**Background**

Builders of machine tools, transfer lines and positioners need an AC servo motor that drives a feed axis directly. It bolts to a machine face that already exists and runs from an amplifier that they already have. We expect to sell 12,000 a year.

**Goals**

- Torque: 28.4 N m continuous at 1,500 rpm (4.4 kW), 71.1 N m peak. Top speed 3,000 rpm.
- Absolute position to 20 bits a turn over a serial link. Turns must still be counted with the 5 V supply off, from a cell in the cabinet.
- Shaft load: 1,470 N across the shaft's end and 490 N along it.
- Bearings: 30,000 h calculated fatigue life at 1,500 rpm under the full shaft load.
- Works cost: 450 euro at most.

**Constraints**

- Amplifier: 400 V three-phase, 16.5 A continuous, 40.5 A peak.
- Machine face: 180 mm square flange, pilot 114.3 mm across and 3.2 mm high, four M12 bolts on a 200 mm circle, tightened from the motor's side.
- Shaft: 35 mm across, ending 79 mm from the mounting face, 76 mm of it usable, with a 10 mm wide key and an M12 thread in its end.
- Cables: the power plug is MIL-C-5015 shell 22, insert 22-22. The encoder plug is an angled ten-pole CM10.
- Room: 225 mm behind the mounting face with the encoder plug in place, and 155 mm from the axis to the top of the power receptacle without its plug.
- Mass: 20 kg at most, so that one fitter and a light hoist can mount it.
- Surroundings: air up to 40 °C, coolant and swarf. IP67 except where the shaft leaves the motor.

**Design reasoning**

**What the shaft and the amplifier ask for**

1. **Bearing loads.** The bearing centres lie 14.5 and 132.5 mm behind the mounting face, 118 mm apart. The 1,470 N acts 93.5 mm in front of the first. The front bearing carries 1,470 × 211.5 / 118 = 2,635 N and the rear one 1,165 N.

2. **Torque per ampere.** The amplifier's limits ask for 28.4 / 16.5 = 1.72 N m/A continuous and 71.1 / 40.5 = 1.76 N m/A at peak. Its voltage sets the ceiling: 400 × √3 / 314 rad/s = 2.2 N m/A at 3,000 rpm.

**Getting the torque into 20 kg and 225 mm**

3. **Permanent magnets.** A standard induction motor of this power weighs about 30 kg. With magnets, a 104 mm bore and a 72 mm stack need a shear of 28.4 / (2π × 0.052² × 0.072) = 23 kPa, which suits a potted, closed motor.

4. **One coil on each of twelve teeth.** Coils that span a pole reach 49 mm round the motor, measured at mid-slot (π × 124 / 8). With their insulators, the ends would stand out some 35 mm instead of 16.5, and the length would grow from 201 to about 238 mm. Separate teeth can also be wound in the open, before dovetails join them.

5. **Winding.** Each coil has 37 turns of 1.6 mm wire, four coils in series a phase. I estimate 1.9 N m/A warm, so 31 N m at 16.5 A, and 72 N m at 40.5 A as the iron saturates. Back voltage at 3,000 rpm is 1.9 × 314 / √3 = 345 V.

6. **Rotor.** Eight poles against twelve teeth cog 24 times a turn, every 15°. The magnets stand in two rows 7.5° apart, so the main cogging cancels. One lamination serves both rows, because the second pack is turned over. At 3,000 rpm a 43 g magnet pulls outward with 0.043 × 0.048 × 314² = 204 N. Glue and a 0.4 mm glass wrap hold it, and 0.5 to 0.6 mm of air is left to the stator.

**Housing: heat, torque and room for the bolts**

7. **Aluminium throughout.** The housings weigh an estimated 2.9 kg. In cast iron they would weigh 7.7 kg and take the motor to about 22 kg.

8. **Extruded frame.** A die-cast frame needs 2° of draft in its bore, which is 3.1 mm a side over 90 mm, all to be machined away. A sawn 6063 extrusion has none, and that serves the cost aim. Eight bars on a 169 mm tube carry the screws and leave the corners free: an M12 bolt's centre is 15.5 mm from the tube.

9. **Shrunk stator.** The stator is 0.25 mm larger than its 160 mm seat. Heating the frame by 140 K opens the seat by 0.5 mm. With the frame at 110 °C and the core at 120 °C about 0.1 mm of grip is left, which holds some 700 N m, so no key is needed.

10. **Eight short M8 screws, four at each end.** Long ties would hold flange and bracket together, so neither could be tightened alone. Short screws fix the rotor and flange first and leave the rear open. At 10 kN each and a friction of 0.1, four hold 4 × 10,000 × 0.1 × 0.095 = 380 N m.

11. **Flange, rear bracket and encoder cover** are die-cast in A380 and machined at seats, joints and holes. The front bearing's boss reaches 10 mm into the ring of coil ends, which shortens the motor.

**Bearings and shaft**

12. **Front bearing 6308.** With 610 N along the shaft (490 N and 120 N of preload), its equivalent load is about 2.7 kN. At about 41 kN rating it lasts (41 / 2.7)³ million turns, or 39,000 h. A 6208, at about 31 kN, gives 17,000 h and fails. It locates the shaft, clamped by a stamped retainer sunk in the pilot.

13. **Rear bearing 6206** lasts about 52,000 h. It slides, because over 118 mm and 90 K the housing outgrows the shaft by 0.12 mm. A wave washer preloads it with 120 N. Its warm seat opens by 0.06 mm, so an O-ring keeps the outer ring from creeping.

14. **Shaft in C45**, turned and ground. At the undercut beside the output shoulder, 34.4 mm across, bending is 1,470 × 76 / 3,996 = 28 MPa.

**Reading 20 bits on a shaft that wobbles**

15. **An encoder with its own bearings.** If the disc sat on the shaft and the sensor on the bracket, 0.04 mm of sideways movement at the 20 mm track radius would read as 0.002 rad, over 300 counts. Two 6801 bearings therefore carry the disc's hub inside the encoder body. A flat spring lets the body follow the shaft but not turn.

16. **Turn count.** A ring magnet and two magnetic latches are to keep counting on the cell while the 5 V is off. The latches, controller, EEPROM and line driver aren't in the model yet and need places on the encoder board.

**Sealing and wiring**

17. **Seals.** O-rings of 1.5 mm cord lie at both spigots, and flat gaskets under the cover and both receptacles. At the shaft there is a 0.5 mm gap in front of a sealed bearing. A rubbing lip would add cost and drag, and the brief exempts this place.

18. **Power.** Three 2.5 mm² leads end in a keyed plug that goes down the connector box on to the winding's board. The earth lead is screwed to a boss in the box.

19. **Signals.** Seven wires run from the encoder receptacle to a latching plug on the encoder board. No cable crosses to the rotor.

**Making**

- Die-cast: flange, rear bracket, cover, encoder body.
- Stamped: laminations, which interlock in the die, as well as retainer and encoder spring.
- Moulded: tooth insulators. Die-cut: slot liners, separators, and the gaskets of cover and power receptacle.
- Turned: shaft and encoder hub, with ground seats.
- Bought: bearings, magnets, key, seals, screws, hot-surface signs, connectors and optical parts.

**Assembly and service**

1. Insulate and wind twelve segments, join them, and solder on the connection board.
2. Heat the frame, lower the stator in, pot it, then finish both end seats true to its bore.
3. Build the rotor. Press the flange with its bearing on to the shaft; fit circlip and retainer.
4. Guide the rotor in and tighten the front screws.
5. Fit the rear bracket, power plug, earth and power receptacle.
6. Fit the calibrated encoder, plug in its harness, close the cover and glue on the hot-surface signs.
7. For service, the encoder comes off from the rear. An M10 screw forces its hub out of the taper.

**Check against the brief**

- Continuous torque: 31 N m estimated. Copper loss is about 3 × 16.5² × 0.4 Ω = 330 W, so the heating in 40 °C air is to be tested.
- Peak torque: 72 N m estimated against 71.1. The margin is thin; to be tested.
- 3,000 rpm: 345 V back voltage, below 400; to be tested under load.
- Shaft load: met, with 28 MPa of bending in the shaft (32 MPa with peak torque) and about 150 N on each retainer screw. Even a notch factor of 4 gives 112 MPa, against some 200 MPa of fatigue strength in C45, and an M4 screw bears over 4 kN.
- Bearing fatigue life: met, 39,000 h at the weaker bearing against 30,000 h. Grease life is to be tested, as the inner rings may reach 110 to 115 °C.
- 20 bits and turn count: to be tested, once the encoder board has its missing parts. The serial link is open until the buyer names the amplifier's protocol.
- IP67: to be tested. The flat gaskets are NBR, good for about 100 °C, and must change to FKM first. Coolant can reach the front bearing's seal, so a wet shaft needs a guard on the machine.
- Burns: the frame may reach 110 °C, which burns a hand at a touch, so a hot-surface sign is glued to each side of it, and the motor needs a ventilated guard on the machine wherever someone can reach it. Such a guard takes room and some cooling, so 28.4 N m is also to be tested inside one in 40 °C air. The buyer has yet to agree to either guard.
- Length 201 mm of 225 and height 138 mm of 155: met.
- Mass: met, 17.5 kg estimated of 20 kg.
- Flange, shaft and plug interfaces: met, with a 180 mm flange, 114.3 × 3.2 mm pilot, 13.5 mm holes for M12 bolts on a 200 mm circle, reached from behind, 35 mm shaft to 79 mm (76 mm usable), 10 mm key, M12 thread, and 22-22 and CM10 receptacles. The amplifier's limits are tested with torque and speed.
- Cost: not costed. Parts and labour have to be priced at 12,000 a year against the 450 euro. The extruded frame, interlocked laminations, die castings and missing lip seal at the output serve it.

Weak spots still open:

- The encoder may reach 110 °C, so its parts must be rated for 125 °C, and its board connector still needs a supplier at that rating.
- A dead short at full speed can weaken hot magnets, so the amplifier must brake through resistors. If the buyer's doesn't, the magnets need a more coercive grade.
- The mounting face may run out by about 0.2 mm to the shaft at the worst sum of tolerances. Unless the buyer confirms that the couplings take this, the spigots need closer limits.

design.py (build123d, millimetres) builds the pieces and their assembly, and ends with product, the parts list, where each made piece names the folder of its shop programs. Part 1 of 3:

FILE: design.py
"""AC servo motor, 4.4 kW, 400 V, 28.4 N m at 1500 rpm, 180 mm flange, with a 20-bit absolute encoder.

Pieces on the motor's axis are drawn about z: z = 0 is the mounting face, +z points to the load, +y to the connectors.
"""
import functools
import math

from build123d import *


# Die castings
STOCK = 0.5  # on faces that are machined
DRAFT = 1.2  # degrees, outside
CORE_DRAFT = 2  # degrees, inside
WALL = 4
LEAD_IN = 0.5  # chamfer of bores, spigots and seats
TAP_DRILL = {2.5: 2.05, 3: 2.5, 4: 3.3, 8: 6.8, 10: 8.5, 12: 10.2}
PITCH = {2.5: 0.45, 3: 0.5, 4: 0.7, 8: 1.25, 10: 1.5, 12: 1.75}
CLEAR = {2.5: 2.9, 3: 3.4, 4: 4.3, 8: 9}

FLANGE, FLANGE_T, FLANGE_CORNER = 180, 18, 30
PILOT_D, PILOT_H = 114.3, 3.2
PILOT_BAND, PILOT_TRUE = (-0.025, 0), 0.04  # limits of its size, and its run-out
MOUNT_PCD, MOUNT_HOLE = 200, 13.5
EDGE_BREAK = 0.4  # at both mouths of the mounting holes
NOTCH_W, NOTCH_DEPTH = 18, 12
NOTCH_BEYOND = 2
STUB_BLEND = 2.5
RELIEF_R, RELIEF_Z = (61, 77), -3  # ring recess in the mounting face
POCKETS, POCKET_DEPTH = (((35.5, 85.5), (-57, 85.5), (-57, 77), (-60, 72), (-60, 63.5), (-49, 52.5), (35.5, 52.5)), ((-62.5, 60.5), (-76, 60), (-68, 53), (-67.5, 41), (-52, 50))), 14
FLANGE_FLOOR, FLANGE_ROOM_R, FLANGE_RIB_Z = -7, 76, -16
FLANGE_BORED_R, FLANGE_BORED_Z = 76.5, -17  # the wall is bored where the potted coil ends enter it
RIB, CORE_PIN = 3, 5  # pins hollow the heavy junctions
ROOT_PINS, EAR_PIN_R = ((46.5, 71.5), (40.5, 73.5), (51, 66.5)), 41.5
CORNER_SLOT, CORNER_SLOT_W = ((-65.5, 81.5), (-62, 80.5)), 4.6  # middle and end, beside a bolt's boss

# Frame
FRAME_FRONT, FRAME_L = -23, 90
FRAME_REAR = FRAME_FRONT - FRAME_L
TUBE_D, BAR_IN, BAR_OUT = 169, 36, 55
BAR_ROOT = 1.2
FRONT_SEAT_D, STATOR_SEAT_D, REAR_SEAT_D = 158, 160, 160.5  # the step at the front stops the stator
# The stator stretches the frame, so both end seats get their last cut after it is in, true to its bore; they are bored at once here
SPIGOT_L, SPIGOT_PLAY = 4.5, 0.03
SPIGOT_BAND, SPIGOT_TRUE = (-0.015, 0.015), 0.03  # limits and run-out of the spigots and their seats, which centre the rotor
CORD, GLAND = 1.5, 2.1  # O-rings, squeezed by a sixth in a chamfer that is gland and lead-in in one
CORD_AT = GLAND * (1 - math.sqrt(0.5))  # the cord's middle, from spigot and face
SCREW_PCD, FRONT_ANGLE, REAR_ANGLE = 190, 60, 30  # four M8 screws at each end, in the bars by turns
SCREW_L, SCREW_THREAD = 30, 20
WASHER_D, WASHER_T = 12.7, 2  # DIN 7980 M8
DOWEL_D, DOWEL_L, DOWEL_IN, DOWEL_HOLE = 4, 10, 6.5, 4.4  # the stretched frame carries its dowels 0.1 further out
DOWEL_SEAT, DOWEL_DEPTH = DOWEL_D - 0.02, DOWEL_L - DOWEL_IN + 1
FRONT_DOWEL, REAR_DOWEL = ROOT_PINS[0], ROOT_PINS[0][::-1]
LABEL_L, LABEL_W, LABEL_T, LABEL_ANGLE = 38, 30, 0.1, 86
SIGN, SIGN_ANGLES = 30, (0, 180)  # square hot-surface signs, one on each side of the frame

# Rear bracket
PLATE_T, LUG_L, PAD_W = 4, 13.5, 63
BRACKET_REAR, CONE_R = -148, (82, 77)
FINS, FIN_PITCH, FIN_R, FIN_TIP, FIN_FLANK = 13, 7.5, 83.5, 2.4, 10
BOX_W, BOX_REAR, BOX_TOP, BOX_CHIN, BOX_NECK = 43.6, -156.6, 115, 91, 84
POWER_Z, ROOT_BLEND = -135, 2
BOX_BORE, BOX_FLOOR, BOX_BOSS = 36.5, 98, 6.4
BRACKET_ROOM_R, BRACKET_RIB_Z, BRACKET_RIB_ANGLE = 77, -135, 50
FOOT_R, FOOT_D, FOOT_ANGLE, FOOT_Z = 80.5, 9, 41, -145  # two clamping bosses underneath
BASE_D, BASE_Z = 87, -160
EAR_PCD, EAR_R, EAR_ANGLE = 97, 4.6, 33
CHAMBER_R, CHAMBER_Z, TAIL_HOLE = 35.5, -149, 24
REGISTER_D, REGISTER_L, REGISTER_PLAY = 76, 2.5, 0.2
TAIL_SEAL_D, TAIL_SEAL_W, TAIL_SEAL_Z = 28, 4, CHAMBER_Z + 1  # a lip seal keeps grease and dust from the encoder
EARTH_Y, EARTH_Z, EARTH_ANGLE, EARTH_BOSS, TERMINAL_T = 97, -147, -30, 8, 0.8  # in the box, where a driver reaches it

# Encoder cover
GASKET_T, GASKET_SET = 0.5, 0.4  # free and squeezed
COVER_FRONT = BASE_Z - GASKET_SET
COVER_D, COVER_TAPER, COVER_REAR, COVER_RIM_Z, COVER_EAR_Z = 82, 3, -186, -163.5, -165
COVER_WALL = 3
SIGNAL_Z, BOSS_W, BOSS_TOP = -172, 23, 52
BOSS_BORE, BOSS_DEPTH = 14, 17  # the harness's way, cored right through the wall

# Connectors: MIL-C-5015 box receptacle 22-22 for power, CM10 ten-pole for the encoder
POWER_FLANGE, POWER_FLANGE_T, POWER_HOLES = 41.3, 2.4, 31.8
POWER_SHELL_D, POWER_SHELL_H, POWER_BORE = 34.9, 22, 30.6  # thread 1 3/8-18 UNEF
POWER_BACK_D, POWER_BACK_L, POWER_CUP = 28, 6, 12
PIN_D, PIN_SQUARE = 3.6, 9.8
HEADER_Y, HEADER_PITCH, HEADER_W, HEADER_H = 58, 7.5, 24, 11  # socket on the connection board, under the box
HEADER_BACK, HEADER_MOUTH, HEADER_AXIS, HEADER_PIN = -4, 10, 7, 2  # from its pins and from the board
NOSE_L, NOSE_W, NOSE_H, POWER_PLUG_L, CONTACT_D = 8, 21, 5.6, 7, 3.2
SEAL_T, SEAL_SET = 1, 0.8  # gaskets of both receptacles, free and squeezed
SIGNAL_FLANGE, SIGNAL_FLANGE_T, SIGNAL_HOLES = 22, 2, 17
SIGNAL_SHELL_D, SIGNAL_SHELL_H, SIGNAL_BACK_D, SIGNAL_BACK_L = 15, 13, 12, 7
PLUG_D, ELBOW_D, ELBOW_H, NUT_D, NUT_FROM, NUT_L = 20, 17.5, 24.5, 20, 11.5, 17.5
NUT_THREAD, NUT_THREAD_L = 13, 9  # thread of the plug's nut

# Bearings: bore, outside, width, outside of the inner ring
FRONT_BEARING, REAR_BEARING, HUB_BEARING = (40, 90, 23, 56), (30, 62, 16, 40), (12, 21, 5, 14.9)  # 6308, 6206, 6801
FRONT_BEARING_Z, REAR_BEARING_Z = -3, -124.5  # their front faces
COLLAR_Z = FRONT_BEARING_Z - FRONT_BEARING[2]
FRONT_BOSS_Z, ABUTMENT_D = COLLAR_Z - 3, 80  # the front bearing goes in from outside, against this shoulder
RECESS_Z = FRONT_BEARING_Z - 0.15  # the bearing stands proud, so that the retainer clamps its outer ring
CREEP_Z, CREEP_W, CREEP_DEPTH = REAR_BEARING_Z - REAR_BEARING[2] / 2, 2, 1.25  # an O-ring in the warm seat keeps the rear bearing from creeping
WAVE_OD, WAVE_ID, WAVE_T, WAVE_H, WAVE_PRESS = 61.6, 52.3, 0.7, 2.8, 0.2  # 5.5 high when free: 120 N of preload
SHIM_OD, SHIM_ID, SHIM_T = 61.8, 50, 1  # DIN 988; keeps the wave washer off the aluminium
REAR_FLOOR_Z = REAR_BEARING_Z - REAR_BEARING[2] - WAVE_H - SHIM_T
RETAINER_PCD, RETAINER_OD, RETAINER_T, RETAINER_PLAY, RETAINER_BOSS = 98, 108, 2.5, 0.2, 4.5  # sunk in the pilot
RETAINER_RISE, SHAFT_HOLE = 2.5, 41  # its middle clears the circlip, and lies 1 behind the shaft's shoulder, so that a hub runs free
RETAINER_TOP_D = ABUTMENT_D - 2 * RETAINER_RISE
RETAINER_PEG, RETAINER_PEG_H, RETAINER_SCREW_L = 4, 1.2, 10  # the peg clocks it
RETAINER_PEG_HOLE = RETAINER_PEG + RETAINER_PLAY
FRONT_CLIP, HUB_CLIP = (37.5, 1.75, 4.4, 6), (11.5, 1, 1.8, 3.3)  # DIN 471 40 and 12: groove, thickness, width, lug

# Stator: twelve T-shaped segments, a coil on each
TEETH, SHEET, LAYERS = 12, 0.5, 144
STACK_FRONT, STACK_L = -36, SHEET * LAYERS
STACK_REAR, STACK_MID = STACK_FRONT - STACK_L, STACK_FRONT - STACK_L / 2
# Shrunk into the frame at 160 C. With the frame at 110 C and the core at 120 C, 0.1 is left, which holds 700 N m; at -20 C the tube bears 120 MPa
SHRINK_FIT = 0.25
SQUEEZE = 0.08  # the assembly shows each segment so far in, which shares the overlap of that fit among the seat and the twelve joints that it presses
STATOR_D, STATOR_BORE = STATOR_SEAT_D + SHRINK_FIT, 104
TOOTH_W, SHOE_W, SLOT_IN, SLOT_OUT = 15, 24.6, 53.6, 70.2
TONGUE_R, TONGUE_NECK, TONGUE_W, TONGUE_H, TONGUE_PLAY = 76.3, 2.2, 3, 1.4, 0.03  # dovetails lock the ring
LOCK_D, LOCK_H, LOCK_FIT = 3, 0.25, 0.02  # half-sheared pegs: the die presses each sheet's into the pits of the one before
TOOTH_LOCKS = ((58, 0), (66, 0))  # under the insulator's hollow
BACK_NOTCH_W, BACK_NOTCH_DEPTH = 4, 3
PEG_X, PEG_Y, PEG_D, PEG_L = 72.8, 5, 2.5, 2.5
LINER_T, LINER_OVER, LINER_LEGS = 0.25, 3, (14, 18.4)  # its ends give over 3 of creepage from wire to iron; its legs reach the separator
SEPARATOR_T, SEPARATOR_R, SEPARATOR_OVER = 0.5, (55, 72), 8  # between the two phases in a slot
SADDLE_H, CAP_WALL, CAP_IN_W, CAP_IN_H = 5.5, 1.5, 24, 14.5  # the wire bends above the liner's end
CAP_ROOT, SADDLE_W = CAP_WALL / 2, TOOTH_W - 0.4  # radius of the inside corners; the saddle stands back, so that they clear the liner's fold
CAP_OUT, CAP_OUT_W, CAP_OUT_H = (72.6, 74.3), 17, 16.5
COPPER_D, ENAMEL, WIRE_PITCH, WIRE_BEND = 1.6, 0.03, 1.78, 3.3
WIRE = COPPER_D + 2 * ENAMEL
WINDING = ((8, 0), (0, 8), (8, 0), (1, 8), (8, 5))  # first and last place of each layer: 37 turns
LEAD_PLACE = 9.2  # where the wire comes in, behind the slot
RING_OD, RING_ID, RING_T, RING_HOLE, LEAD_PROUD = 149, 106, 2, 1.9, 1.5  # connection board
RING_Z = STACK_REAR - CAP_OUT_H
POT_R, POT_FRONT, POT_REAR = (52.3, 75.3), STACK_FRONT + CAP_OUT_H + 0.5, RING_Z - RING_T - LEAD_PROUD - 1  # resin
PHASE_PADS, PHASE_HOLE, LEAD_D = [(k * HEADER_PITCH, HEADER_Y) for k in (1, 0, -1)], 2.3, 2.5  # U, V, W; leads of 2.5 mm2 in ETFE
# Each lead lies in a loop, so that the receptacle can lie beside the box while its plug goes in: points and headings for U, V, W and earth
LEAD_BOWS = ((((-3, 88, -141), (-11, 2, 0)), ((-14, 84, -132), (0, -4, 8)), ((-5, 84, -121), (8, 5, 3))),
             (((11, 89, -130), (3, 5, 8)), ((7, 92, -120), (-9, 1, 5)), ((-3, 94, -122), (-6, 3, -8))),
             (((3, 87, -123), (10, 1, 3)), ((15, 89, -130), (2, 2, -8)), ((11, 91, -139), (-9, 1, -5))),
             (((12, 100, -125), (-8, 0, 8)), ((0, 93, -123), (-6, -5, -6)), ((-2, 92, -134), (4, 3, -9))))

# Rotor: eight poles in two rows
SHAFT_D, SHAFT_END, SHOULDER_Z = 35, 79, 3
SHAFT_BAND, SHAFT_TRUE = (0, 0.01), 0.02  # limits of the output end, and its run-out
JOURNAL_BANDS = (0.002, 0.013), (0.002, 0.011)  # k5, front and rear
KEY_W, KEY_H, KEY_L, KEY_Z, KEY_ANGLE = 10, 8, 32, 45, 35  # DIN 6885 B
KEYWAY_L, KEYWAY_W, KEYWAY_DEPTH = 60, KEY_W - 0.02, 5  # 10 N9
END_THREAD, CENTRE_D = 25, 13  # M12 in the shaft's end, and its countersink
COLLAR_D, CORE_SEAT_D, NECK_D, TAIL_D, TAIL_Z = 54, 50, 38, 20, -150
JOURNAL_FIT, CORE_FIT = 0.01, 0.06  # interference
TAB_W, TAB_H = 6, 2.5  # the core's key
TAB_GROOVE_W, TAB_FLOOR = TAB_W + 0.2, CORE_SEAT_D / 2 - TAB_H - 0.5
POLES, SKEW, CORE_D, NIB_H = 8, 7.5, 90, 1.2
STACKING_PCD, STACKING_HOLE, STACKING_ANGLE = 70, 4, 10
MAGNET_T, MAGNET_EDGE, MAGNET_ARC, MAGNET_L = 6, 2.2, 41, STACK_L / 2 - 0.2
ROTOR_D, WRAP_T, BALANCE_T = CORE_D + 2 * MAGNET_T, 0.4, 5
TAPER_D, TAPER_L = 9.25, 10  # encoder taper 1:10

# Encoder
SPRING_Z, SPRING_T, SPRING_ARM, SPRING_SPAN, SPRING_FIX = -152, 0.3, 8, 63, 44
SPRING_W, SPRING_ID, SPRING_TAB = 51, 20, 6.5
LEAF_W, LEAF_SLOT, LEAF_L = 1, 1.5, (34, 41)  # along the feet and along the pads
BODY_FRONT = SPRING_Z - SPRING_T
BODY_D, BODY_WALL, BODY_FACE = 56, 2.5, BODY_FRONT - 4
HUB_BEARING_Z, HUB_GAP, SPACER_OD, SPACER_BORE = BODY_FRONT - 1, 2, 14.5, 12.1
HUB_WAVE = (20.6, 17, 0.2, HUB_GAP)  # spreads the outer rings with 20 N, back to back: outside, bore, thickness, height
HUB_SHOULDER_Z = HUB_BEARING_Z - 2 * HUB_BEARING[2] - HUB_GAP
BODY_BOSS_Z, BODY_LIP_D = HUB_SHOULDER_Z - 1.2, 18.5
BOND_GAP = 0.025  # the outer rings are bonded in while the wave washer spreads them
POST_PCD, POST_D = 59, 6
HUB_SHOULDER_D, HUB_D, HUB_FLANGE_Z, HUB_HEAD_Z, HUB_SCREW_L = 14.5, 24, BODY_BOSS_Z - 0.7, -158.5, 25
DISC_D, DISC_BORE, DISC_T, DISC_Z = 48, 16, 1, -169
DISC_PLAY, COUNTER_T = 0.3, 1.5  # room to centre the disc by its tracks; the turn counter's magnet
TRACK_R, TRACK_ANGLE = 20, 45
LENS_D, LENS_T, LENS_EDGE, LENS_FOCUS, BEAM_D = 8, 3, 0.9, 6, 7.2  # the focus counts from its flat face; the beam covers the mask's corners
LENS_Z = DISC_Z + 0.7 + LENS_T
CAN_D, CAN_H, CAN_RIM_D, CAN_RIM_T, CHIP_H, LAMP_LEADS, LAMP_LEAD_L = 4.7, 2.7, 5.4, 0.3, 1.2, 2.5, 1.5  # TO-46
LAMP_Z, LAMP_HOLE, LAMP_SINK, LENS_SEAT = LENS_Z + LENS_FOCUS + CHIP_H, CAN_D + 0.1, CAN_RIM_D + 0.1, LENS_D + 0.1
BOARD_D, BOARD_T, BOARD_BORE, BOARD_NOTCH = 68, 1.6, 11, 9
SENSOR, SENSOR_H, MASK_T, READING_GAP = 6, 1.6, 0.6, 0.5
BOARD_Z = DISC_Z - DISC_T - READING_GAP - MASK_T - SENSOR_H
BODY_RIM_Z = BOARD_Z + 0.3  # the board is the lid of the disc's cup
SOCKET_AT, HARNESS_PITCH, LAMP_PAD_R = (0, -13), 1.25, 31

UP = (Align.CENTER, Align.CENTER, Align.MIN)
DOWN = (Align.CENTER, Align.CENTER, Align.MAX)


def polar(radius, angle):
    return radius * math.cos(math.radians(angle)), radius * math.sin(math.radians(angle))


def circle_of(pcd, count, first):
    return [polar(pcd / 2, first + k * 360 / count) for k in range(count)]


def square_of(side):
    return [(x * side / 2, y * side / 2) for x, y in ((1, 1), (-1, 1), (-1, -1), (1, -1))]


def lean(depth, angle=CORE_DRAFT):
    return abs(depth) * math.tan(math.radians(angle))


def outline(points, plane=Plane.XY):
    """A closed outline through (x, y) or (x, y, corner radius)."""
    with BuildSketch(plane) as shape:
        Polygon(*[p[:2] for p in points], align=None)
        for x, y, radius in (p for p in points if len(p) == 3):
            fillet(shape.vertices().sort_by_distance((x, y, 0))[0], radius)
    return shape.sketch


def section(points):
    """Half a section, (radius, z), to revolve about the axis."""
    return outline(points, Plane.XZ)


def step(d, end, shoulder, chamfer_size=LEAD_IN, stock=0):
    """Outline of one diameter of a shaft or spigot, from its chamfered end to its shoulder."""
    way = math.copysign(1, shoulder - end)
    return [(d / 2 - chamfer_size, end), (d / 2 + stock, end + way * (chamfer_size + stock)), (d / 2 + stock, shoulder)]


def drafted(sketch, start, end, angle=DRAFT):
    """The sketch drawn out from z = start to z = end, narrowing by the draft angle."""
    prisms = []
    for face in sketch.faces():
        with BuildPart() as prism:
            extrude(face, amount=abs(end - start), dir=(0, 0, 1))
            draft(prism.faces().filter_by(lambda f: abs(f.normal_at().Z) < 0.01), Plane.XY, angle)
            if end < start:
                mirror(about=Plane.XY, mode=Mode.REPLACE)
        prisms.append(Pos(0, 0, start) * prism.part)
    return prisms


def level(z):
    return Plane.XY.offset(z)


def pad(y, z):
    """The plane of a connector's seat on top of the motor."""
    return Plane((0, y, z), x_dir=(1, 0, 0), z_dir=(0, 1, 0))


def drilled(size, thread):
    """Depth of the tap drill's full diameter."""
    return thread + 3 * PITCH[size]


def blind_hole(d, depth, size=None, thread=0):
    """Section of a drilled hole that runs down from z = 0, with its point and its thread."""
    tip = [(d / 2, -depth), (0, -depth - lean(d / 2, 20))]
    return section([(0, 0), *([(size / 2, 0), (size / 2, -thread), (d / 2, -thread)] if size else [(d / 2, 0)]), *tip])


@functools.cache
def bore_of(d, depth, size=None, thread=0):
    with BuildPart() as hole:
        revolve(blind_hole(d, depth, size, thread), Axis.Z)
    return hole.part


def tapped(size, thread):
    return bore_of(TAP_DRILL[size], drilled(size, thread), size, thread)


def cored(depth, d=CORE_PIN):
    """A blind hole that a pin of the die leaves, down from z = 0."""
    with BuildPart() as hole:
        revolve(section([(0, 0), (0, -depth), (d / 2 - lean(depth, 3), -depth, 0.8), (d / 2, 0)]), Axis.Z)
    return hole.part


def root_blends(*stations):
    """Blends at both sides of a box that stands on a cone. Each station: z, half the box's width, the cone's radius."""
    with BuildPart() as blends:
        for z, half, radius in stations:
            with BuildSketch(level(z)):
                x = half + ROOT_BLEND - 0.1
                y = math.sqrt((radius + ROOT_BLEND - 0.1) ** 2 - x * x)
                foot = tuple(v * (radius - 0.3) / math.hypot(x, y) for v in (x, y))
                Polygon((x, y), (half - 0.3, y), (half - 0.3, foot[1]), foot, align=None)
                with Locations((x, y)):
                    Circle(ROOT_BLEND, mode=Mode.SUBTRACT)
        loft()
        mirror(about=Plane.YZ)
    return blends.solids()


def all_round(x, y, z):
    return [Rot(0, 0, a) * Pos(x, y, z) for a in range(0, 360, 90)]


FLIP, OVER = Rot(0, 180, 0), Rot(180, 0, 0)
MOUNT_HOLES = circle_of(MOUNT_PCD, 4, 45)
FRONT_SCREWS, REAR_SCREWS = circle_of(SCREW_PCD, 4, FRONT_ANGLE), circle_of(SCREW_PCD, 4, REAR_ANGLE)
RETAINER_SCREWS, EARS = circle_of(RETAINER_PCD, 4, 45), circle_of(EAR_PCD, 4, EAR_ANGLE)
SPRING_FEET, SPRING_PADS, POSTS = circle_of(SPRING_SPAN, 2, 0), circle_of(SPRING_FIX, 2, 90), circle_of(POST_PCD, 3, 90)
POWER_PINS = square_of(PIN_SQUARE)[::-1]  # A, B, C, D
HEADER_WAYS = [Pos(-x, 0, 0) for x, _ in PHASE_PADS]
LAMP_AT, RETAINER_PEG_AT = polar(TRACK_R, TRACK_ANGLE), (RETAINER_PCD / 2, 0)
SQUEEZED = Pos(-SQUEEZE, 0, 0)
IN_SLOT = Pos(sum(SEPARATOR_R) / 2, SEPARATOR_T / 2, STACK_MID) * Rot(90, 0, 0)
ON_RING = Pos(0, HEADER_Y, RING_Z - RING_T) * FLIP
THREAD = {"retainer": 9, "cover": 8, "spring foot": 4.5, "earth": 6.5, "power": 7, "signal": 5, "spring pad": 5, "post": 5.5, "hub": 7, "forcing": 5}  # depths


# ---------------------------------------------------------------- housing

def frame_section(reach=FLANGE, rounded=True):
    """The tube with two bars on each side."""
    with BuildSketch() as shape:
        Circle(TUBE_D / 2)
        with Locations(*[Rot(0, 0, a) * Pos((BAR_IN + BAR_OUT) / 2, 0) for a in range(0, 360, 90)]):
            Rectangle(BAR_OUT - BAR_IN, reach)
        if rounded:
            on_tube = lambda v: abs(math.hypot(v.X, v.Y) - TUBE_D / 2) < 0.01
            roots = [v for v in shape.vertices() if on_tube(v) and min(abs(v.X), abs(v.Y)) > 1]
            tips = [v for v in shape.vertices() if not on_tube(v)]
            fillet(roots + tips, BAR_ROOT)
    return shape.sketch


def seal_gland(seat_d, face, way):
    """The chamfer at an end of the frame, which wedges an O-ring into the root of the spigot."""
    return [(seat_d / 2 + GLAND, face), (seat_d / 2, face + way * GLAND)]


FRAME_FRONT_BORE = seal_gland(FRONT_SEAT_D, FRAME_FRONT, -1)
FRAME_REAR_BORE = [*seal_gland(REAR_SEAT_D, FRAME_REAR, 1), (REAR_SEAT_D / 2, FRAME_REAR + SPIGOT_L), (STATOR_SEAT_D / 2, STACK_REAR), (STATOR_SEAT_D / 2, STACK_FRONT), (FRONT_SEAT_D / 2, STACK_FRONT)]


def make_frame():
    with BuildPart() as frame:
        extrude(level(FRAME_REAR) * frame_section(), amount=FRAME_L)
        revolve(section([(0, FRAME_REAR), *FRAME_REAR_BORE, *FRAME_FRONT_BORE[::-1], (0, FRAME_FRONT)]), Axis.Z, mode=Mode.SUBTRACT)
        with Locations(*[Pos(x, y, FRAME_FRONT) for x, y in FRONT_SCREWS], *[Pos(x, y, FRAME_REAR) * FLIP for x, y in REAR_SCREWS]):
            add(tapped(8, SCREW_THREAD), mode=Mode.SUBTRACT)
        with Locations(Pos(*FRONT_DOWEL, FRAME_FRONT), Pos(*REAR_DOWEL, FRAME_REAR) * FLIP):
            add(bore_of(DOWEL_SEAT, DOWEL_IN + 1.5), mode=Mode.SUBTRACT)
    return frame.part


FRONT_R = FRONT_BEARING[1] / 2
FLANGE_PILOT = step(PILOT_D, PILOT_H, 0)
FLANGE_SPIGOT = step(FRONT_SEAT_D - SPIGOT_PLAY, FRAME_FRONT - SPIGOT_L, FRAME_FRONT)
RECESS_R = (RETAINER_OD + RETAINER_PLAY) / 2
FLANGE_BORE = [(RECESS_R + LEAD_IN, PILOT_H), (RECESS_R, PILOT_H - LEAD_IN), (RECESS_R, RECESS_Z), (FRONT_R + LEAD_IN, RECESS_Z), (FRONT_R, RECESS_Z - LEAD_IN), (FRONT_R, COLLAR_Z),
               (ABUTMENT_D / 2, COLLAR_Z), (ABUTMENT_D / 2, FRONT_BOSS_Z - 1)]


def flange_pockets():
    """Two along each side of the mounting face, between the screws' notches; a rib ties the bolt's boss to the ring."""
    with BuildPart() as pockets:
        with BuildSketch(mode=Mode.PRIVATE) as plan:
            for corners in POCKETS:
                Polygon(*corners, align=None)
            Circle(FLANGE_ROOM_R + WALL, mode=Mode.SUBTRACT)
            fillet(plan.vertices(), 2)
            for middle, end in (CORNER_SLOT, [(-y, -x) for x, y in CORNER_SLOT]):
                SlotCenterPoint(middle, end, CORNER_SLOT_W)
        add(drafted(plan.sketch, STOCK, -POCKET_DEPTH, 2.5))
        fillet(pockets.faces().filter_by(Plane.XY).group_by(Axis.Z)[0].edges(), 0.8)
    return [Rot(0, 0, a) * pockets.part for a in range(0, 360, 90)]


@functools.cache
def flange_casting():
    """The front flange as it leaves the die, which parts at the back of the plate."""
    back, stub, end, boss = -FLANGE_T, FRAME_FRONT - STOCK, FRAME_FRONT - SPIGOT_L - STOCK, FRONT_BOSS_Z
    with BuildPart() as stubs:
        with Locations((0, 0, back)):
            Box(FLANGE + 30, FLANGE + 30, 1, align=UP)
        add(drafted(frame_section(FLANGE + 10, rounded=False), back, stub))
        fillet(stubs.faces().filter_by(Plane.XY).group_by(Axis.Z)[1][0].inner_wires()[0].edges(), STUB_BLEND)
        split(bisect_by=level(back), keep=Keep.BOTTOM)
        with BuildSketch(mode=Mode.PRIVATE) as sides:
            Rectangle(FLANGE, FLANGE)
        add(drafted(sides.sketch, back, stub - 1), mode=Mode.INTERSECT)
    with BuildPart() as flange:
        with BuildSketch(level(back)):
            RectangleRounded(FLANGE, FLANGE, FLANGE_CORNER)
        extrude(amount=FLANGE_T + STOCK, taper=DRAFT)
        add(stubs.part)
        # pilot and spigot
        pilot, seat = PILOT_D / 2 + STOCK, FRONT_SEAT_D / 2 + STOCK
        revolve(section([(0, STOCK), (pilot + 0.2, STOCK), (pilot, PILOT_H + STOCK), (0, PILOT_H + STOCK)]), Axis.Z)
        revolve(section([(0, stub), (0, end), (seat, end), (seat + 0.2, stub)]), Axis.Z)
        # room for the coil ends, round the bearing boss
        hub = FRONT_R + WALL + 0.5
        revolve(section([(0, end), (0, boss), (hub - 1, boss), (hub, end)]), Axis.Z)
        revolve(section([(FLANGE_ROOM_R, end), (FLANGE_ROOM_R - lean(end - FLANGE_FLOOR), FLANGE_FLOOR, 2), (hub + lean(end - FLANGE_FLOOR), FLANGE_FLOOR, 2), (hub, end)]), Axis.Z, mode=Mode.SUBTRACT)
        with BuildSketch(mode=Mode.PRIVATE) as ribs:
            with PolarLocations((hub + FLANGE_ROOM_R) / 2, 8):
                Rectangle(FLANGE_ROOM_R - hub + 3, RIB + 0.8)
        add(drafted(ribs.sketch, FLANGE_FLOOR, FLANGE_RIB_Z, CORE_DRAFT))
        with Locations(*[(x, y, FLANGE_RIB_Z - 0.5) for x, y in RETAINER_SCREWS]):
            Cone(RETAINER_BOSS, RETAINER_BOSS + lean(FLANGE_FLOOR - FLANGE_RIB_Z + 2), FLANGE_FLOOR - FLANGE_RIB_Z + 1.5, align=UP)
        # cored recess and bearing bore, recess in the mounting face, notches and holes
        top, floor, shoulder = PILOT_H + STOCK, RECESS_Z + STOCK, COLLAR_Z + STOCK
        revolve(section([(0, top), (0, shoulder), (FRONT_R - 1, shoulder, 0.8), (FRONT_R - 0.3, floor), (RECESS_R - 0.7, floor, 0.8), (RECESS_R - 0.3, top)]), Axis.Z, mode=Mode.SUBTRACT)
        inner, outer = RELIEF_R
        revolve(section([(inner, STOCK), (inner + 0.6, RELIEF_Z, 1), (outer - 0.6, RELIEF_Z, 1), (outer, STOCK)]), Axis.Z, mode=Mode.SUBTRACT)
        with BuildSketch(mode=Mode.PRIVATE) as notches:
            with Locations(*[Location(p, 90 * (k + 1)) * Pos(NOTCH_W / 2 - NOTCH_BEYOND, 0) for k, p in enumerate(FRONT_SCREWS)]):
                SlotCenterToCenter(NOTCH_W, NOTCH_W + 0.5)
        add(drafted(notches.sketch, STOCK, -NOTCH_DEPTH, CORE_DRAFT), mode=Mode.SUBTRACT)
        add(flange_pockets(), mode=Mode.SUBTRACT)
        with Locations(*[(x, y, floor) for x, y in RETAINER_SCREWS]):
            add(cored(THREAD["retainer"], TAP_DRILL[4] - 0.2), mode=Mode.SUBTRACT)
        with Locations(*[place * FLIP for pin in ROOT_PINS for place in all_round(*pin, stub)]):
            add(cored(-NOTCH_DEPTH - WALL - stub, DOWEL_D), mode=Mode.SUBTRACT)
        with Locations(*[(x, y, back) for x, y in MOUNT_HOLES]):
            Cone(MOUNT_HOLE / 2 - 0.9, MOUNT_HOLE / 2 - 0.25, FLANGE_T + STOCK, align=UP, mode=Mode.SUBTRACT)
        with Locations(*[(x, y, back) for x, y in FRONT_SCREWS]):
            Cone(CLEAR[8] / 2 - 0.6, CLEAR[8] / 2 - 0.3, FLANGE_T - NOTCH_DEPTH, align=UP, mode=Mode.SUBTRACT)
            Cone(CLEAR[8] / 2 - 0.3, CLEAR[8] / 2 - 0.6, back - stub, align=DOWN, mode=Mode.SUBTRACT)
    return flange.part


def make_front_flange():
    far, front, rear = FLANGE, PILOT_H + 2, FRAME_FRONT - SPIGOT_L - 2
    with BuildPart() as flange:
        add(flange_casting())
        revolve(section([(0, front), (0, FRONT_BOSS_Z - 1), *FLANGE_BORE[::-1], *FLANGE_PILOT, (far, 0), (far, front)]), Axis.Z, mode=Mode.SUBTRACT)
        inner, end = FLANGE_ROOM_R - 4, FRAME_FRONT - SPIGOT_L
        revolve(section([(inner, rear), (far, rear), (far, FRAME_FRONT), *FLANGE_SPIGOT[::-1], (FLANGE_BORED_R, end), (FLANGE_BORED_R, FLANGE_BORED_Z), (inner, FLANGE_BORED_Z)]), Axis.Z, mode=Mode.SUBTRACT)
        with Locations(*MOUNT_HOLES, *[Pos(x, y, -FLANGE_T) * FLIP for x, y in MOUNT_HOLES]):
            CounterSinkHole(MOUNT_HOLE / 2, MOUNT_HOLE / 2 + EDGE_BREAK, FLANGE_T, 90)
        with Locations(*FRONT_SCREWS):
            Hole(CLEAR[8] / 2)
        with Locations(*[(x, y, RECESS_Z) for x, y in RETAINER_SCREWS]):
            add(tapped(4, THREAD["retainer"]), mode=Mode.SUBTRACT)
        with Locations((*RETAINER_PEG_AT, RECESS_Z)):
            Hole(RETAINER_PEG_HOLE / 2, RETAINER_PEG_H + 0.5)
        with Locations(Pos(*FRONT_DOWEL, FRAME_FRONT) * FLIP):
            add(bore_of(DOWEL_HOLE, DOWEL_DEPTH), mode=Mode.SUBTRACT)
    return flange.part


def eared(diameter):
    """A round outline with the four pointed ears of the encoder cover."""
    flank, depth = polar(EAR_R, 55), 14
    foot = (flank[0] - depth, flank[1] + lean(depth, 35))
    with BuildSketch() as shape:
        Circle(diameter / 2)
        with PolarLocations(EAR_PCD / 2, 4, EAR_ANGLE):
            Circle(EAR_R)
            Polygon(flank, foot, (foot[0], -foot[1]), (flank[0], -flank[1]), align=None)
    return shape.sketch


REAR_R = REAR_BEARING[1] / 2
REAR_BOSS_Z = REAR_BEARING_Z + LEAD_IN
BRACKET_WALL_Z = BRACKET_REAR + WALL
BRACKET_SPIGOT = step(REAR_SEAT_D - SPIGOT_PLAY, FRAME_REAR + SPIGOT_L, FRAME_REAR)
BRACKET_REGISTER = step(REGISTER_D - REGISTER_PLAY, BASE_Z - REGISTER_L, BASE_Z)
BRACKET_BORE = [(REAR_R + LEAD_IN, REAR_BOSS_Z), (REAR_R + 0.01, REAR_BEARING_Z), (REAR_R + 0.01, REAR_FLOOR_Z), (TAIL_SEAL_D / 2 + LEAD_IN, REAR_FLOOR_Z), (TAIL_SEAL_D / 2, REAR_FLOOR_Z - LEAD_IN),
                (TAIL_SEAL_D / 2, TAIL_SEAL_Z), (TAIL_HOLE / 2, TAIL_SEAL_Z), (TAIL_HOLE / 2, CHAMBER_Z)]
CREEP_GROOVE = (2 * (REAR_R + CREEP_DEPTH), CREEP_Z - CREEP_W / 2, CREEP_Z + CREEP_W / 2)


@functools.cache
def bracket_room():
    """The hollow of the rear bracket, round its bearing boss."""
    mouth, knee, boss, hub = FRAME_REAR + SPIGOT_L + STOCK, POT_REAR - 1, REAR_BOSS_Z + STOCK, REAR_R + WALL
    with BuildPart() as room:
        revolve(section([(0, mouth), (0, REAR_FLOOR_Z + STOCK), (REAR_R - 1, REAR_FLOOR_Z + STOCK, 0.8), (REAR_R - 0.3, boss), (hub, boss), (hub + lean(boss - BRACKET_WALL_Z), BRACKET_WALL_Z, 2),
                         (CONE_R[1] - WALL + 0.6, BRACKET_WALL_Z, 2), (BRACKET_ROOM_R - lean(mouth - knee, 1.5), knee), (BRACKET_ROOM_R, mouth)]), Axis.Z)
    return room.part


@functools.cache
def box_pocket():
    """The hollow of the connector box, which opens into the bracket in front of its rear wall."""
    top, depth = BOX_TOP + STOCK, 48
    with BuildPart() as pocket:
        with BuildSketch(mode=Mode.PRIVATE) as plan:
            Rectangle(BOX_BORE, BOX_BORE)
            with Locations(*square_of(POWER_HOLES + BOX_BOSS)):
                RectangleRounded(2 * BOX_BOSS, 2 * BOX_BOSS, BOX_BOSS / 2, mode=Mode.SUBTRACT)
            fillet(plan.vertices(), 1.6)
        with Locations(pad(top, POWER_Z)):
            add(drafted(plan.sketch, 0, -depth, 1.2))
        chin = [(BOX_FLOOR, BOX_REAR), (top - depth, BOX_REAR), (top - depth, BRACKET_WALL_Z + 2.5), (BOX_NECK + 2, BRACKET_WALL_Z + 2, 1.5)]
        extrude(outline(chin, Plane.YZ), amount=BOX_W / 2, both=True, mode=Mode.SUBTRACT)
        with BuildSketch(mode=Mode.PRIVATE) as earth:
            with Locations((0, EARTH_BOSS / 2)):
                SlotCenterToCenter(EARTH_BOSS, EARTH_BOSS + 0.8, rotation=90)
        with Locations(pad(BOX_NECK, EARTH_Z)):
            add(drafted(earth.sketch, 0, EARTH_Y - BOX_NECK, CORE_DRAFT), mode=Mode.SUBTRACT)
        with Locations(pad(EARTH_Y, EARTH_Z)):
            add(cored(THREAD["earth"] + 1, TAP_DRILL[4] - 0.2))
    return pocket.part


@functools.cache
def bracket_casting():
    """The rear bracket as it leaves the die, which parts at its front face; a slide cores the box."""
    face, plate, lug = FRAME_REAR + STOCK, FRAME_REAR - PLATE_T, FRAME_REAR - LUG_L
    with BuildPart() as bracket:
        with BuildSketch(mode=Mode.PRIVATE) as rim:
            add(frame_section())
            RectangleRounded(FLANGE, PAD_W, BAR_ROOT)
        add(drafted(rim.sketch, face, plate))
        with BuildSketch(mode=Mode.PRIVATE) as lugs:
            with Locations(*[Rot(0, 0, a) * Pos(FLANGE / 2 - 17, (BAR_IN + BAR_OUT) / 2) for a in range(0, 360, 90)]):
                RectangleRounded(34, BAR_OUT - BAR_IN, BAR_ROOT)
        add(drafted(lugs.sketch, face, lug))
        seat = REAR_SEAT_D / 2 + STOCK
        revolve(section([(0, face + SPIGOT_L), (0, BRACKET_REAR), (CONE_R[1], BRACKET_REAR, 1.5), (CONE_R[0], plate), (CONE_R[0], face), (seat + 0.2, face), (seat, face + SPIGOT_L)]), Axis.Z)
        # level fins on both sides, their tips on one circle
        fins = []
        for k in range(FINS):
            y = (k - (FINS - 1) / 2) * FIN_PITCH
            tip, depth = math.sqrt(FIN_R**2 - y**2), 9 + abs(y) / 12
            root = FIN_TIP / 2 + lean(depth, FIN_FLANK)
            for side in (1, -1):
                fin = [(side * (tip - depth), y - side * root), (side * tip, y - side * FIN_TIP / 2, 0.9), (side * tip, y + side * FIN_TIP / 2, 0.9), (side * (tip - depth), y + side * root)]
                fins += drafted(outline(fin), plate, BRACKET_REAR, 0.9)
        add(fins)
        with BuildSketch(mode=Mode.PRIVATE) as clamping:
            with PolarLocations(FOOT_R - 2, 2, 270 - FOOT_ANGLE, 2 * FOOT_ANGLE, endpoint=True):
                SlotCenterToCenter(4, FOOT_D + 1)
        add(drafted(clamping.sketch, face, FOOT_Z))
        # connector box, with its chin
        with BuildSketch(mode=Mode.PRIVATE) as box:
            with Locations((0, BOX_TOP)):
                Rectangle(BOX_W + 0.4, 2 * (BOX_TOP - 65))
        add(drafted(box.sketch, face, BOX_REAR, 0.8))
        add(root_blends((plate, BOX_W / 2 + 0.2 - lean(face - plate, 0.8), CONE_R[0]), (BRACKET_REAR + 1.5, BOX_W / 2 + 0.2 - lean(face - BRACKET_REAR, 0.8), CONE_R[1] + 0.2)))
        above = [(BOX_TOP + STOCK, face + 1), (BOX_TOP + STOCK, BOX_REAR), (BOX_CHIN, BOX_REAR, 2), (BOX_NECK, BRACKET_REAR, 2), (60, BRACKET_REAR), (60, BOX_REAR - 1), (FLANGE, BOX_REAR - 1), (FLANGE, face + 1)]
        extrude(outline(above, Plane.YZ), amount=BOX_W, both=True, mode=Mode.SUBTRACT)
        # base of the encoder cover, with its register and two feet for the encoder's spring
        base, register = BASE_Z - STOCK, BASE_Z - REGISTER_L
        add(drafted(eared(BASE_D + 0.5), BRACKET_REAR, base))
        revolve(section([(0, base), (0, register), (REGISTER_D / 2 + 0.3, register), (REGISTER_D / 2 + STOCK, base)]), Axis.Z)
        revolve(section([(0, register), (CHAMBER_R, register), (CHAMBER_R - lean(register - CHAMBER_Z), CHAMBER_Z, 1), (0, CHAMBER_Z)]), Axis.Z, mode=Mode.SUBTRACT)
        with BuildSketch(mode=Mode.PRIVATE) as feet:
            with PolarLocations(SPRING_SPAN / 2 + 2, 2):
                SlotCenterToCenter(4, SPRING_ARM)
        add(drafted(feet.sketch, CHAMBER_Z, SPRING_Z, 5))
        # inside: ribs and the earth boss
        add(bracket_room(), mode=Mode.SUBTRACT)
        add(box_pocket(), mode=Mode.SUBTRACT)
        with BuildSketch(level(BRACKET_WALL_Z)):
            with PolarLocations((REAR_R + CONE_R[1]) / 2, 6, BRACKET_RIB_ANGLE):
                Rectangle(CONE_R[1] - REAR_R - 2, RIB + 0.6)
        extrude(amount=BRACKET_RIB_Z - BRACKET_WALL_Z, taper=CORE_DRAFT)
        with Locations(*all_round(*polar(EAR_PIN_R, EAR_ANGLE), BRACKET_WALL_Z)):
            add(cored(BRACKET_WALL_Z - BASE_Z - WALL), mode=Mode.SUBTRACT)
        with Locations(*[place for x, y in ROOT_PINS for place in all_round(y, x, face)]):
            add(cored(LUG_L - WALL, DOWEL_D), mode=Mode.SUBTRACT)
        with Locations(*[(x, y, face) for x, y in REAR_SCREWS]):
            Cone(CLEAR[8] / 2 - 0.25, CLEAR[8] / 2 - 0.75, face - lug, align=DOWN, mode=Mode.SUBTRACT)
    return bracket.part


def make_rear_bracket():
    far, end = FLANGE, FRAME_REAR + SPIGOT_L
    with BuildPart() as bracket:
        add(bracket_casting())
        inner = REAR_R + 10
        revolve(section([(0, end + 2), (0, CHAMBER_Z), *BRACKET_BORE[::-1], (inner, REAR_BOSS_Z), (inner, end), *BRACKET_SPIGOT, (far, FRAME_REAR), (far, end + 2)]), Axis.Z, mode=Mode.SUBTRACT)
        revolve(section([*BRACKET_REGISTER[::-1], (EAR_PCD / 2 + 8, BASE_Z - REGISTER_L), (EAR_PCD / 2 + 8, BASE_Z)]), Axis.Z, mode=Mode.SUBTRACT)
        d, low, high = CREEP_GROOVE
        revolve(section([(0, low), (d / 2, low), (d / 2, high), (0, high)]), Axis.Z, mode=Mode.SUBTRACT)
        with Locations(pad(BOX_TOP, POWER_Z)):
            Box(BOX_W + 6, BOX_W + 6, 2, align=UP, mode=Mode.SUBTRACT)
            with Locations(*square_of(POWER_HOLES)):
                add(tapped(3, THREAD["power"]), mode=Mode.SUBTRACT)
        with Locations(*REAR_SCREWS):
            Hole(CLEAR[8] / 2)
        with Locations(*[Pos(x, y, BASE_Z) * FLIP for x, y in EARS]):
            add(tapped(3, THREAD["cover"]), mode=Mode.SUBTRACT)
        with Locations(*[Pos(x, y, SPRING_Z) * FLIP for x, y in SPRING_FEET]):
            add(tapped(3, THREAD["spring foot"]), mode=Mode.SUBTRACT)
        with Locations(pad(EARTH_Y, EARTH_Z)):
            add(tapped(4, THREAD["earth"]), mode=Mode.SUBTRACT)
        with Locations((*REAR_DOWEL, FRAME_REAR)):
            add(bore_of(DOWEL_HOLE, DOWEL_DEPTH), mode=Mode.SUBTRACT)
    return bracket.part


@functools.cache
def cover_room():
    face, floor, r = COVER_FRONT + STOCK, COVER_REAR + COVER_WALL, REGISTER_D / 2 - 0.4
    with BuildPart() as room:
        revolve(section([(0, face), (0, floor), (r - lean(face - floor, COVER_TAPER), floor, 1.5), (r, face)]), Axis.Z)
    return room.part


@functools.cache
def boss_pocket():
    with BuildPart() as pocket:
        with Locations(pad(BOSS_TOP + STOCK, SIGNAL_Z)):
            Cone(BOSS_BORE / 2 - lean(BOSS_DEPTH), BOSS_BORE / 2, BOSS_DEPTH, align=DOWN)
    return pocket.part


@functools.cache
def cover_casting():
    """The encoder cover as it leaves the die, which parts at its rim; a slide cores the boss."""
    face = COVER_FRONT + STOCK
    with BuildPart() as cover:
        revolve(section([(0, face), (0, COVER_REAR), (COVER_D / 2 - lean(COVER_REAR - COVER_RIM_Z, COVER_TAPER), COVER_REAR, 1.5), (COVER_D / 2, COVER_RIM_Z), (BASE_D / 2 - 0.1, COVER_RIM_Z, 0.8), (BASE_D / 2, face)]), Axis.Z)
        add(drafted(eared(COVER_D - 2), face, COVER_EAR_Z))
        with BuildSketch(mode=Mode.PRIVATE) as boss:
            with Locations((0, BOSS_TOP)):
                Rectangle(BOSS_W + 0.4, 36)
        add(drafted(boss.sketch, face, SIGNAL_Z - BOSS_W / 2))
        add(root_blends(*[(z, BOSS_W / 2 + 0.2 - lean(face - z, DRAFT), COVER_D / 2 - lean(z - COVER_RIM_Z, COVER_TAPER)) for z in (COVER_RIM_Z, SIGNAL_Z - BOSS_W / 2)]))
        with Locations(pad(BOSS_TOP + STOCK, SIGNAL_Z)):
            Box(2 * BOSS_W, 2 * BOSS_W, 20, align=UP, mode=Mode.SUBTRACT)
        add(cover_room(), mode=Mode.SUBTRACT)
        add(boss_pocket(), mode=Mode.SUBTRACT)
    return cover.part


COVER_BORE = [(REGISTER_D / 2 + 0.3, COVER_FRONT), (REGISTER_D / 2, COVER_FRONT - 0.3), (REGISTER_D / 2, COVER_FRONT - REGISTER_L)]


def make_encoder_cover():
    with BuildPart() as cover:
        add(cover_casting())
        revolve(section([(0, COVER_FRONT + 2), (0, COVER_FRONT - REGISTER_L), *COVER_BORE[::-1], (EAR_PCD, COVER_FRONT), (EAR_PCD, COVER_FRONT + 2)]), Axis.Z, mode=Mode.SUBTRACT)
        with Locations(*[(x, y, COVER_FRONT) for x, y in EARS]):
            Hole(CLEAR[3] / 2)
        with Locations(pad(BOSS_TOP, SIGNAL_Z)):
            Box(BOSS_W + 4, BOSS_W + 4, 2, align=UP, mode=Mode.SUBTRACT)
            with Locations(*square_of(SIGNAL_HOLES)):
                add(tapped(2.5, THREAD["signal"]), mode=Mode.SUBTRACT)
    return cover.part


def make_label(length=LABEL_L, width=LABEL_W):
    half = math.degrees(width / TUBE_D)
    with BuildPart() as label:
        with BuildSketch(Plane.XZ.rotated((0, 0, -half))):
            with Locations((TUBE_D / 2 + LABEL_T / 2, 0)):
                Rectangle(LABEL_T, length)
        revolve(axis=Axis.Z, revolution_arc=2 * half)
    return label.part


def make_cover_gasket():
    with BuildPart() as gasket:
        with BuildSketch():
            add(eared(BASE_D))
            Circle(REGISTER_D / 2, mode=Mode.SUBTRACT)
            with Locations(*EARS):
                Circle(1.55, mode=Mode.SUBTRACT)
        extrude(amount=GASKET_T)
    return gasket.part


def square_plate(side, corner, holes, hole_d, bore=0):
    with BuildSketch() as shape:
        RectangleRounded(side, side, corner)
        with Locations(*square_of(holes)):
            Circle(hole_d / 2, mode=Mode.SUBTRACT)
        if bore:
            Circle(bore / 2, mode=Mode.SUBTRACT)
    return shape.sketch


def make_power_gasket():
    with BuildPart() as gasket:
        extrude(square_plate(POWER_FLANGE, 4, POWER_HOLES, CLEAR[3], POWER_BACK_D + 1), amount=SEAL_T)
    return gasket.part


def make_retainer():
    """Clamps the front bearing from outside; its embossed middle leaves a narrow gap round the shaft."""
    top, root, t, rise = RETAINER_TOP_D / 2, ABUTMENT_D / 2, RETAINER_T, RETAINER_RISE
    with BuildPart() as retainer:
        revolve(section([(SHAFT_HOLE / 2, rise), (top, rise), (root, 0), (RETAINER_OD / 2, 0), (RETAINER_OD / 2, t), (root, t), (top, rise + t), (SHAFT_HOLE / 2, rise + t)]), Axis.Z)
        with Locations(*RETAINER_SCREWS):
            Hole(CLEAR[4] / 2)
        with Locations(RETAINER_PEG_AT):
            Cylinder(RETAINER_PEG / 2, RETAINER_PEG_H, align=DOWN)
        with Locations((*RETAINER_PEG_AT, t)):
            Cylinder(RETAINER_PEG / 2, RETAINER_PEG_H, align=DOWN, mode=Mode.SUBTRACT)
    return retainer.part

# ---------------------------------------------------------------- stator

def segment_outline():
    """One tooth with its share of the yoke, along +x; a dovetail on one side, its groove on the other."""
    half, outer, bore = 180 / TEETH, STATOR_D / 2, STATOR_BORE / 2

    def joint(side):
        turned = lambda r, off: tuple(Vector(r, off).rotate(Axis.Z, side * half))[:2]
        neck, tip, high = (size + TONGUE_PLAY * (side < 0) for size in (TONGUE_NECK / 2, TONGUE_W / 2, TONGUE_H))
        return [turned(TONGUE_R - neck, 0), turned(TONGUE_R - tip, high), turned(TONGUE_R + tip, high), turned(TONGUE_R + neck, 0)]

    def flank(side):
        return [(math.sqrt(bore**2 - (SHOE_W / 2) ** 2), side * SHOE_W / 2), (SLOT_IN, side * SHOE_W / 2), (SLOT_IN, side * TOOTH_W / 2), (SLOT_OUT, side * TOOTH_W / 2),
                (SLOT_OUT, side * lean(SLOT_OUT, half)), *joint(side), polar(outer, side * half)]

    return flank(-1), flank(1)[::-1]


def stator_sheet():
    """The notch in its back holds a segment in the winder, and clocks the ring on the fixture that lowers it into the frame."""
    right, left = segment_outline()
    with BuildSketch() as flat:
        with BuildLine():
            Polyline(*right)
            ThreePointArc(right[-1], (STATOR_D / 2, 0), left[0])
            Polyline(*left)
            ThreePointArc(left[-1], (STATOR_BORE / 2, 0), right[0])
        make_face()
        fillet([v for v in flat.vertices() if abs(abs(v.Y) - TOOTH_W / 2) < 0.01], 2 * LINER_T)
        with Locations((PEG_X, PEG_Y), (PEG_X, -PEG_Y)):
            Circle(PEG_D / 2, mode=Mode.SUBTRACT)
        with Locations((STATOR_D / 2, 0)):
            RectangleRounded(2 * BACK_NOTCH_DEPTH, BACK_NOTCH_W, 0.3, mode=Mode.SUBTRACT)
    return flat.sketch


def make_stator_lamination():
    with BuildPart() as lamination:
        extrude(stator_sheet(), amount=SHEET)
        with Locations(*[(x, y, SHEET) for x, y in TOOTH_LOCKS]):
            Cylinder((LOCK_D + LOCK_FIT) / 2, LOCK_H, align=UP)
        with Locations(*TOOTH_LOCKS):
            Cylinder(LOCK_D / 2, LOCK_H, align=UP, mode=Mode.SUBTRACT)
    return lamination.part


def make_tooth_insulator():
    """Stands on an end of a segment: a saddle for the wire between two walls; the tall one carries the connection board."""
    with BuildPart() as cap:
        with BuildSketch():
            with Locations(((SLOT_IN + CAP_OUT[1]) / 2 - 0.5, 0)):
                Rectangle(CAP_OUT[1] - SLOT_IN, SADDLE_W)
        extrude(amount=SADDLE_H, taper=1)
        fillet(cap.edges().filter_by(Axis.X).group_by(Axis.Z)[-1], WIRE_BEND - WIRE / 2)
        with BuildSketch():
            with Locations((sum(CAP_OUT) / 2, 0)):
                Rectangle(CAP_OUT[1] - CAP_OUT[0], CAP_OUT_W)
        extrude(amount=CAP_OUT_H, taper=0.6)
        with BuildSketch():
            with Locations((SLOT_IN - CAP_WALL / 2, 0)):
                Rectangle(CAP_WALL, CAP_IN_W)
        extrude(amount=CAP_IN_H, taper=0.6)
        chamfer(cap.faces().filter_by(Plane.XY).filter_by_position(Axis.Z, CAP_IN_H - 0.01, CAP_IN_H + 0.01).edges().filter_by(Axis.X), 3.5)
        saddle = cap.faces().filter_by_position(Axis.X, SLOT_IN + CAP_WALL, SLOT_OUT).filter_by_position(Axis.Z, 1, SADDLE_H + 1)
        fillet([edge for edge in saddle.edges() if edge.bounding_box().size.X < CAP_WALL], CAP_ROOT)
        with BuildSketch():
            with Locations(((SLOT_IN + SLOT_OUT) / 2, 0)):
                RectangleRounded(SLOT_OUT - SLOT_IN - 1, TOOTH_W - 2 * CAP_WALL - 0.6, 1.5)
        extrude(amount=SADDLE_H - CAP_WALL, taper=4, mode=Mode.SUBTRACT)
        fillet(cap.faces().filter_by(Plane.XY).group_by(Axis.Z)[1].edges(), CAP_ROOT)
        with Locations((PEG_X, PEG_Y), (PEG_X, -PEG_Y)):
            Cone(PEG_D / 2 - 0.15, PEG_D / 2 - 0.03, PEG_L, align=DOWN)
    return cap.part


def make_slot_liner():
    side, t = TOOTH_W / 2, LINER_T
    with BuildPart() as liner:
        extrude(outline([(SLOT_IN, LINER_LEGS[0]), (SLOT_IN, side, 2 * t), (SLOT_OUT, side, 2 * t), (SLOT_OUT, LINER_LEGS[1]),
                         (SLOT_OUT - t, LINER_LEGS[1]), (SLOT_OUT - t, side + t, t), (SLOT_IN + t, side + t, t), (SLOT_IN + t, LINER_LEGS[0])]), amount=STACK_L / 2 + LINER_OVER, both=True)
    return liner.part


def make_phase_separator():
    return block(SEPARATOR_R[1] - SEPARATOR_R[0], STACK_L + 2 * SEPARATOR_OVER, SEPARATOR_T)


def wire_at(side, layer, place):
    """Where a straight run of wire lies in the slot."""
    return SLOT_IN + LINER_T + WIRE_PITCH * (place + 0.5), side * (TOOTH_W / 2 + LINER_T + WIRE / 2 + WIRE_PITCH * layer)


COIL_START, COIL_END = wire_at(1, 0, LEAD_PLACE), wire_at(1, len(WINDING) - 1, WINDING[-1][1])


def coil_bends():
    """The wire's ends and its quarter bends: start, end, heading in and out, radius.
    It steps sideways in the bends, each layer at the other end of the tooth; both leads leave at the rear."""
    runs = [(1, 0, LEAD_PLACE)]
    for layer, (first, last) in enumerate(WINDING):
        way = 1 if last > first else -1
        for place in range(first, last + way, way):
            for _ in range(1 if layer and place == first else 2):
                runs.append((-runs[-1][0], layer, place))
    bends, along, lead = [], Vector(0, 0, 1), RING_Z - RING_T - LEAD_PROUD - STACK_MID
    for old, new in zip(runs, runs[1:]):
        (x0, y0), (x1, y1), r0, r1 = wire_at(*old), wire_at(*new), WIRE_BEND + WIRE_PITCH * old[1], WIRE_BEND + WIRE_PITCH * new[1]
        z, across, back = new[0] * (STACK_L / 2 + SADDLE_H + WIRE / 2 + WIRE_PITCH * new[1]), Vector(0, new[0], 0), Vector(0, 0, -new[0])
        x = x0 + (x1 - x0) / 5
        bends += [(Vector(x0, y0, z) - along * r0, Vector(x, y0, z) + across * r0, along, across, r0), (Vector(x, y1, z) - across * r1, Vector(x1, y1, z) + back * r1, across, back, r1)]
        along = back
    return Vector(*COIL_START, lead), bends, Vector(*COIL_END, lead)


def wire_section(at, heading):
    return Face(Wire.make_circle(WIRE / 2, Plane(at, x_dir=(1, 0, 0), z_dir=heading)))


def make_coil():
    """Straight runs and quarter bends, end to end; a bend that steps sideways is a quarter of a helix."""
    start, bends, end = coil_bends()
    lengths, reached = [], start
    for first, last, into, out, radius in bends:
        centre, axis = first + out * radius, into.cross(out)
        rise = (last - first).dot(axis)
        lengths.append(Solid.extrude(wire_section(reached, into), first - reached))
        if rise:
            turn = Plane(centre, x_dir=-out, z_dir=axis * rise) * Helix(4 * abs(rise), abs(rise), radius, lefthand=rise < 0)
            lengths.append(Solid.sweep(wire_section(first, into), turn, is_frenet=True))
        else:
            lengths.append(Solid.revolve(wire_section(first, into), 90, Axis(centre, axis)))
        reached = last
    lengths.append(Solid.extrude(wire_section(reached, out), end - reached))
    skin = [face for length in lengths for face in length.faces() if face.geom_type != GeomType.PLANE]
    with BuildPart() as coil:
        add(Solid(Shell([wire_section(start, -bends[0][2]), *skin, wire_section(end, out)])))
    return coil.part


def coil_pads():
    """Start and end of each coil, seen along the axis."""
    return [[tuple(Vector(lead).rotate(Axis.Z, k * 360 / TEETH))[:2] for lead in (COIL_START, COIL_END)] for k in range(TEETH)]


def make_connection_board():
    with BuildPart() as board:
        with BuildSketch():
            Circle(RING_OD / 2)
            Circle(RING_ID / 2, mode=Mode.SUBTRACT)
            with Locations(*[p for pair in coil_pads() for p in pair]):
                Circle(RING_HOLE / 2, mode=Mode.SUBTRACT)
            with Locations(*PHASE_PADS):
                Circle(PHASE_HOLE / 2, mode=Mode.SUBTRACT)
        extrude(amount=RING_T)
    return board.part


def coil_room(layer, start):
    """The outline of a coil's layers up to that one, from x = start to the yoke."""
    over = WIRE + WIRE_PITCH * layer
    with BuildPart() as room:
        with BuildSketch(Plane.YZ.offset(start)):
            RectangleRounded(TOOTH_W + 2 * (LINER_T + over), STACK_L + 2 * (SADDLE_H + over), WIRE_BEND - WIRE / 2 + over)
        extrude(amount=SLOT_OUT - start)
    return Pos(0, 0, STACK_MID) * room.part
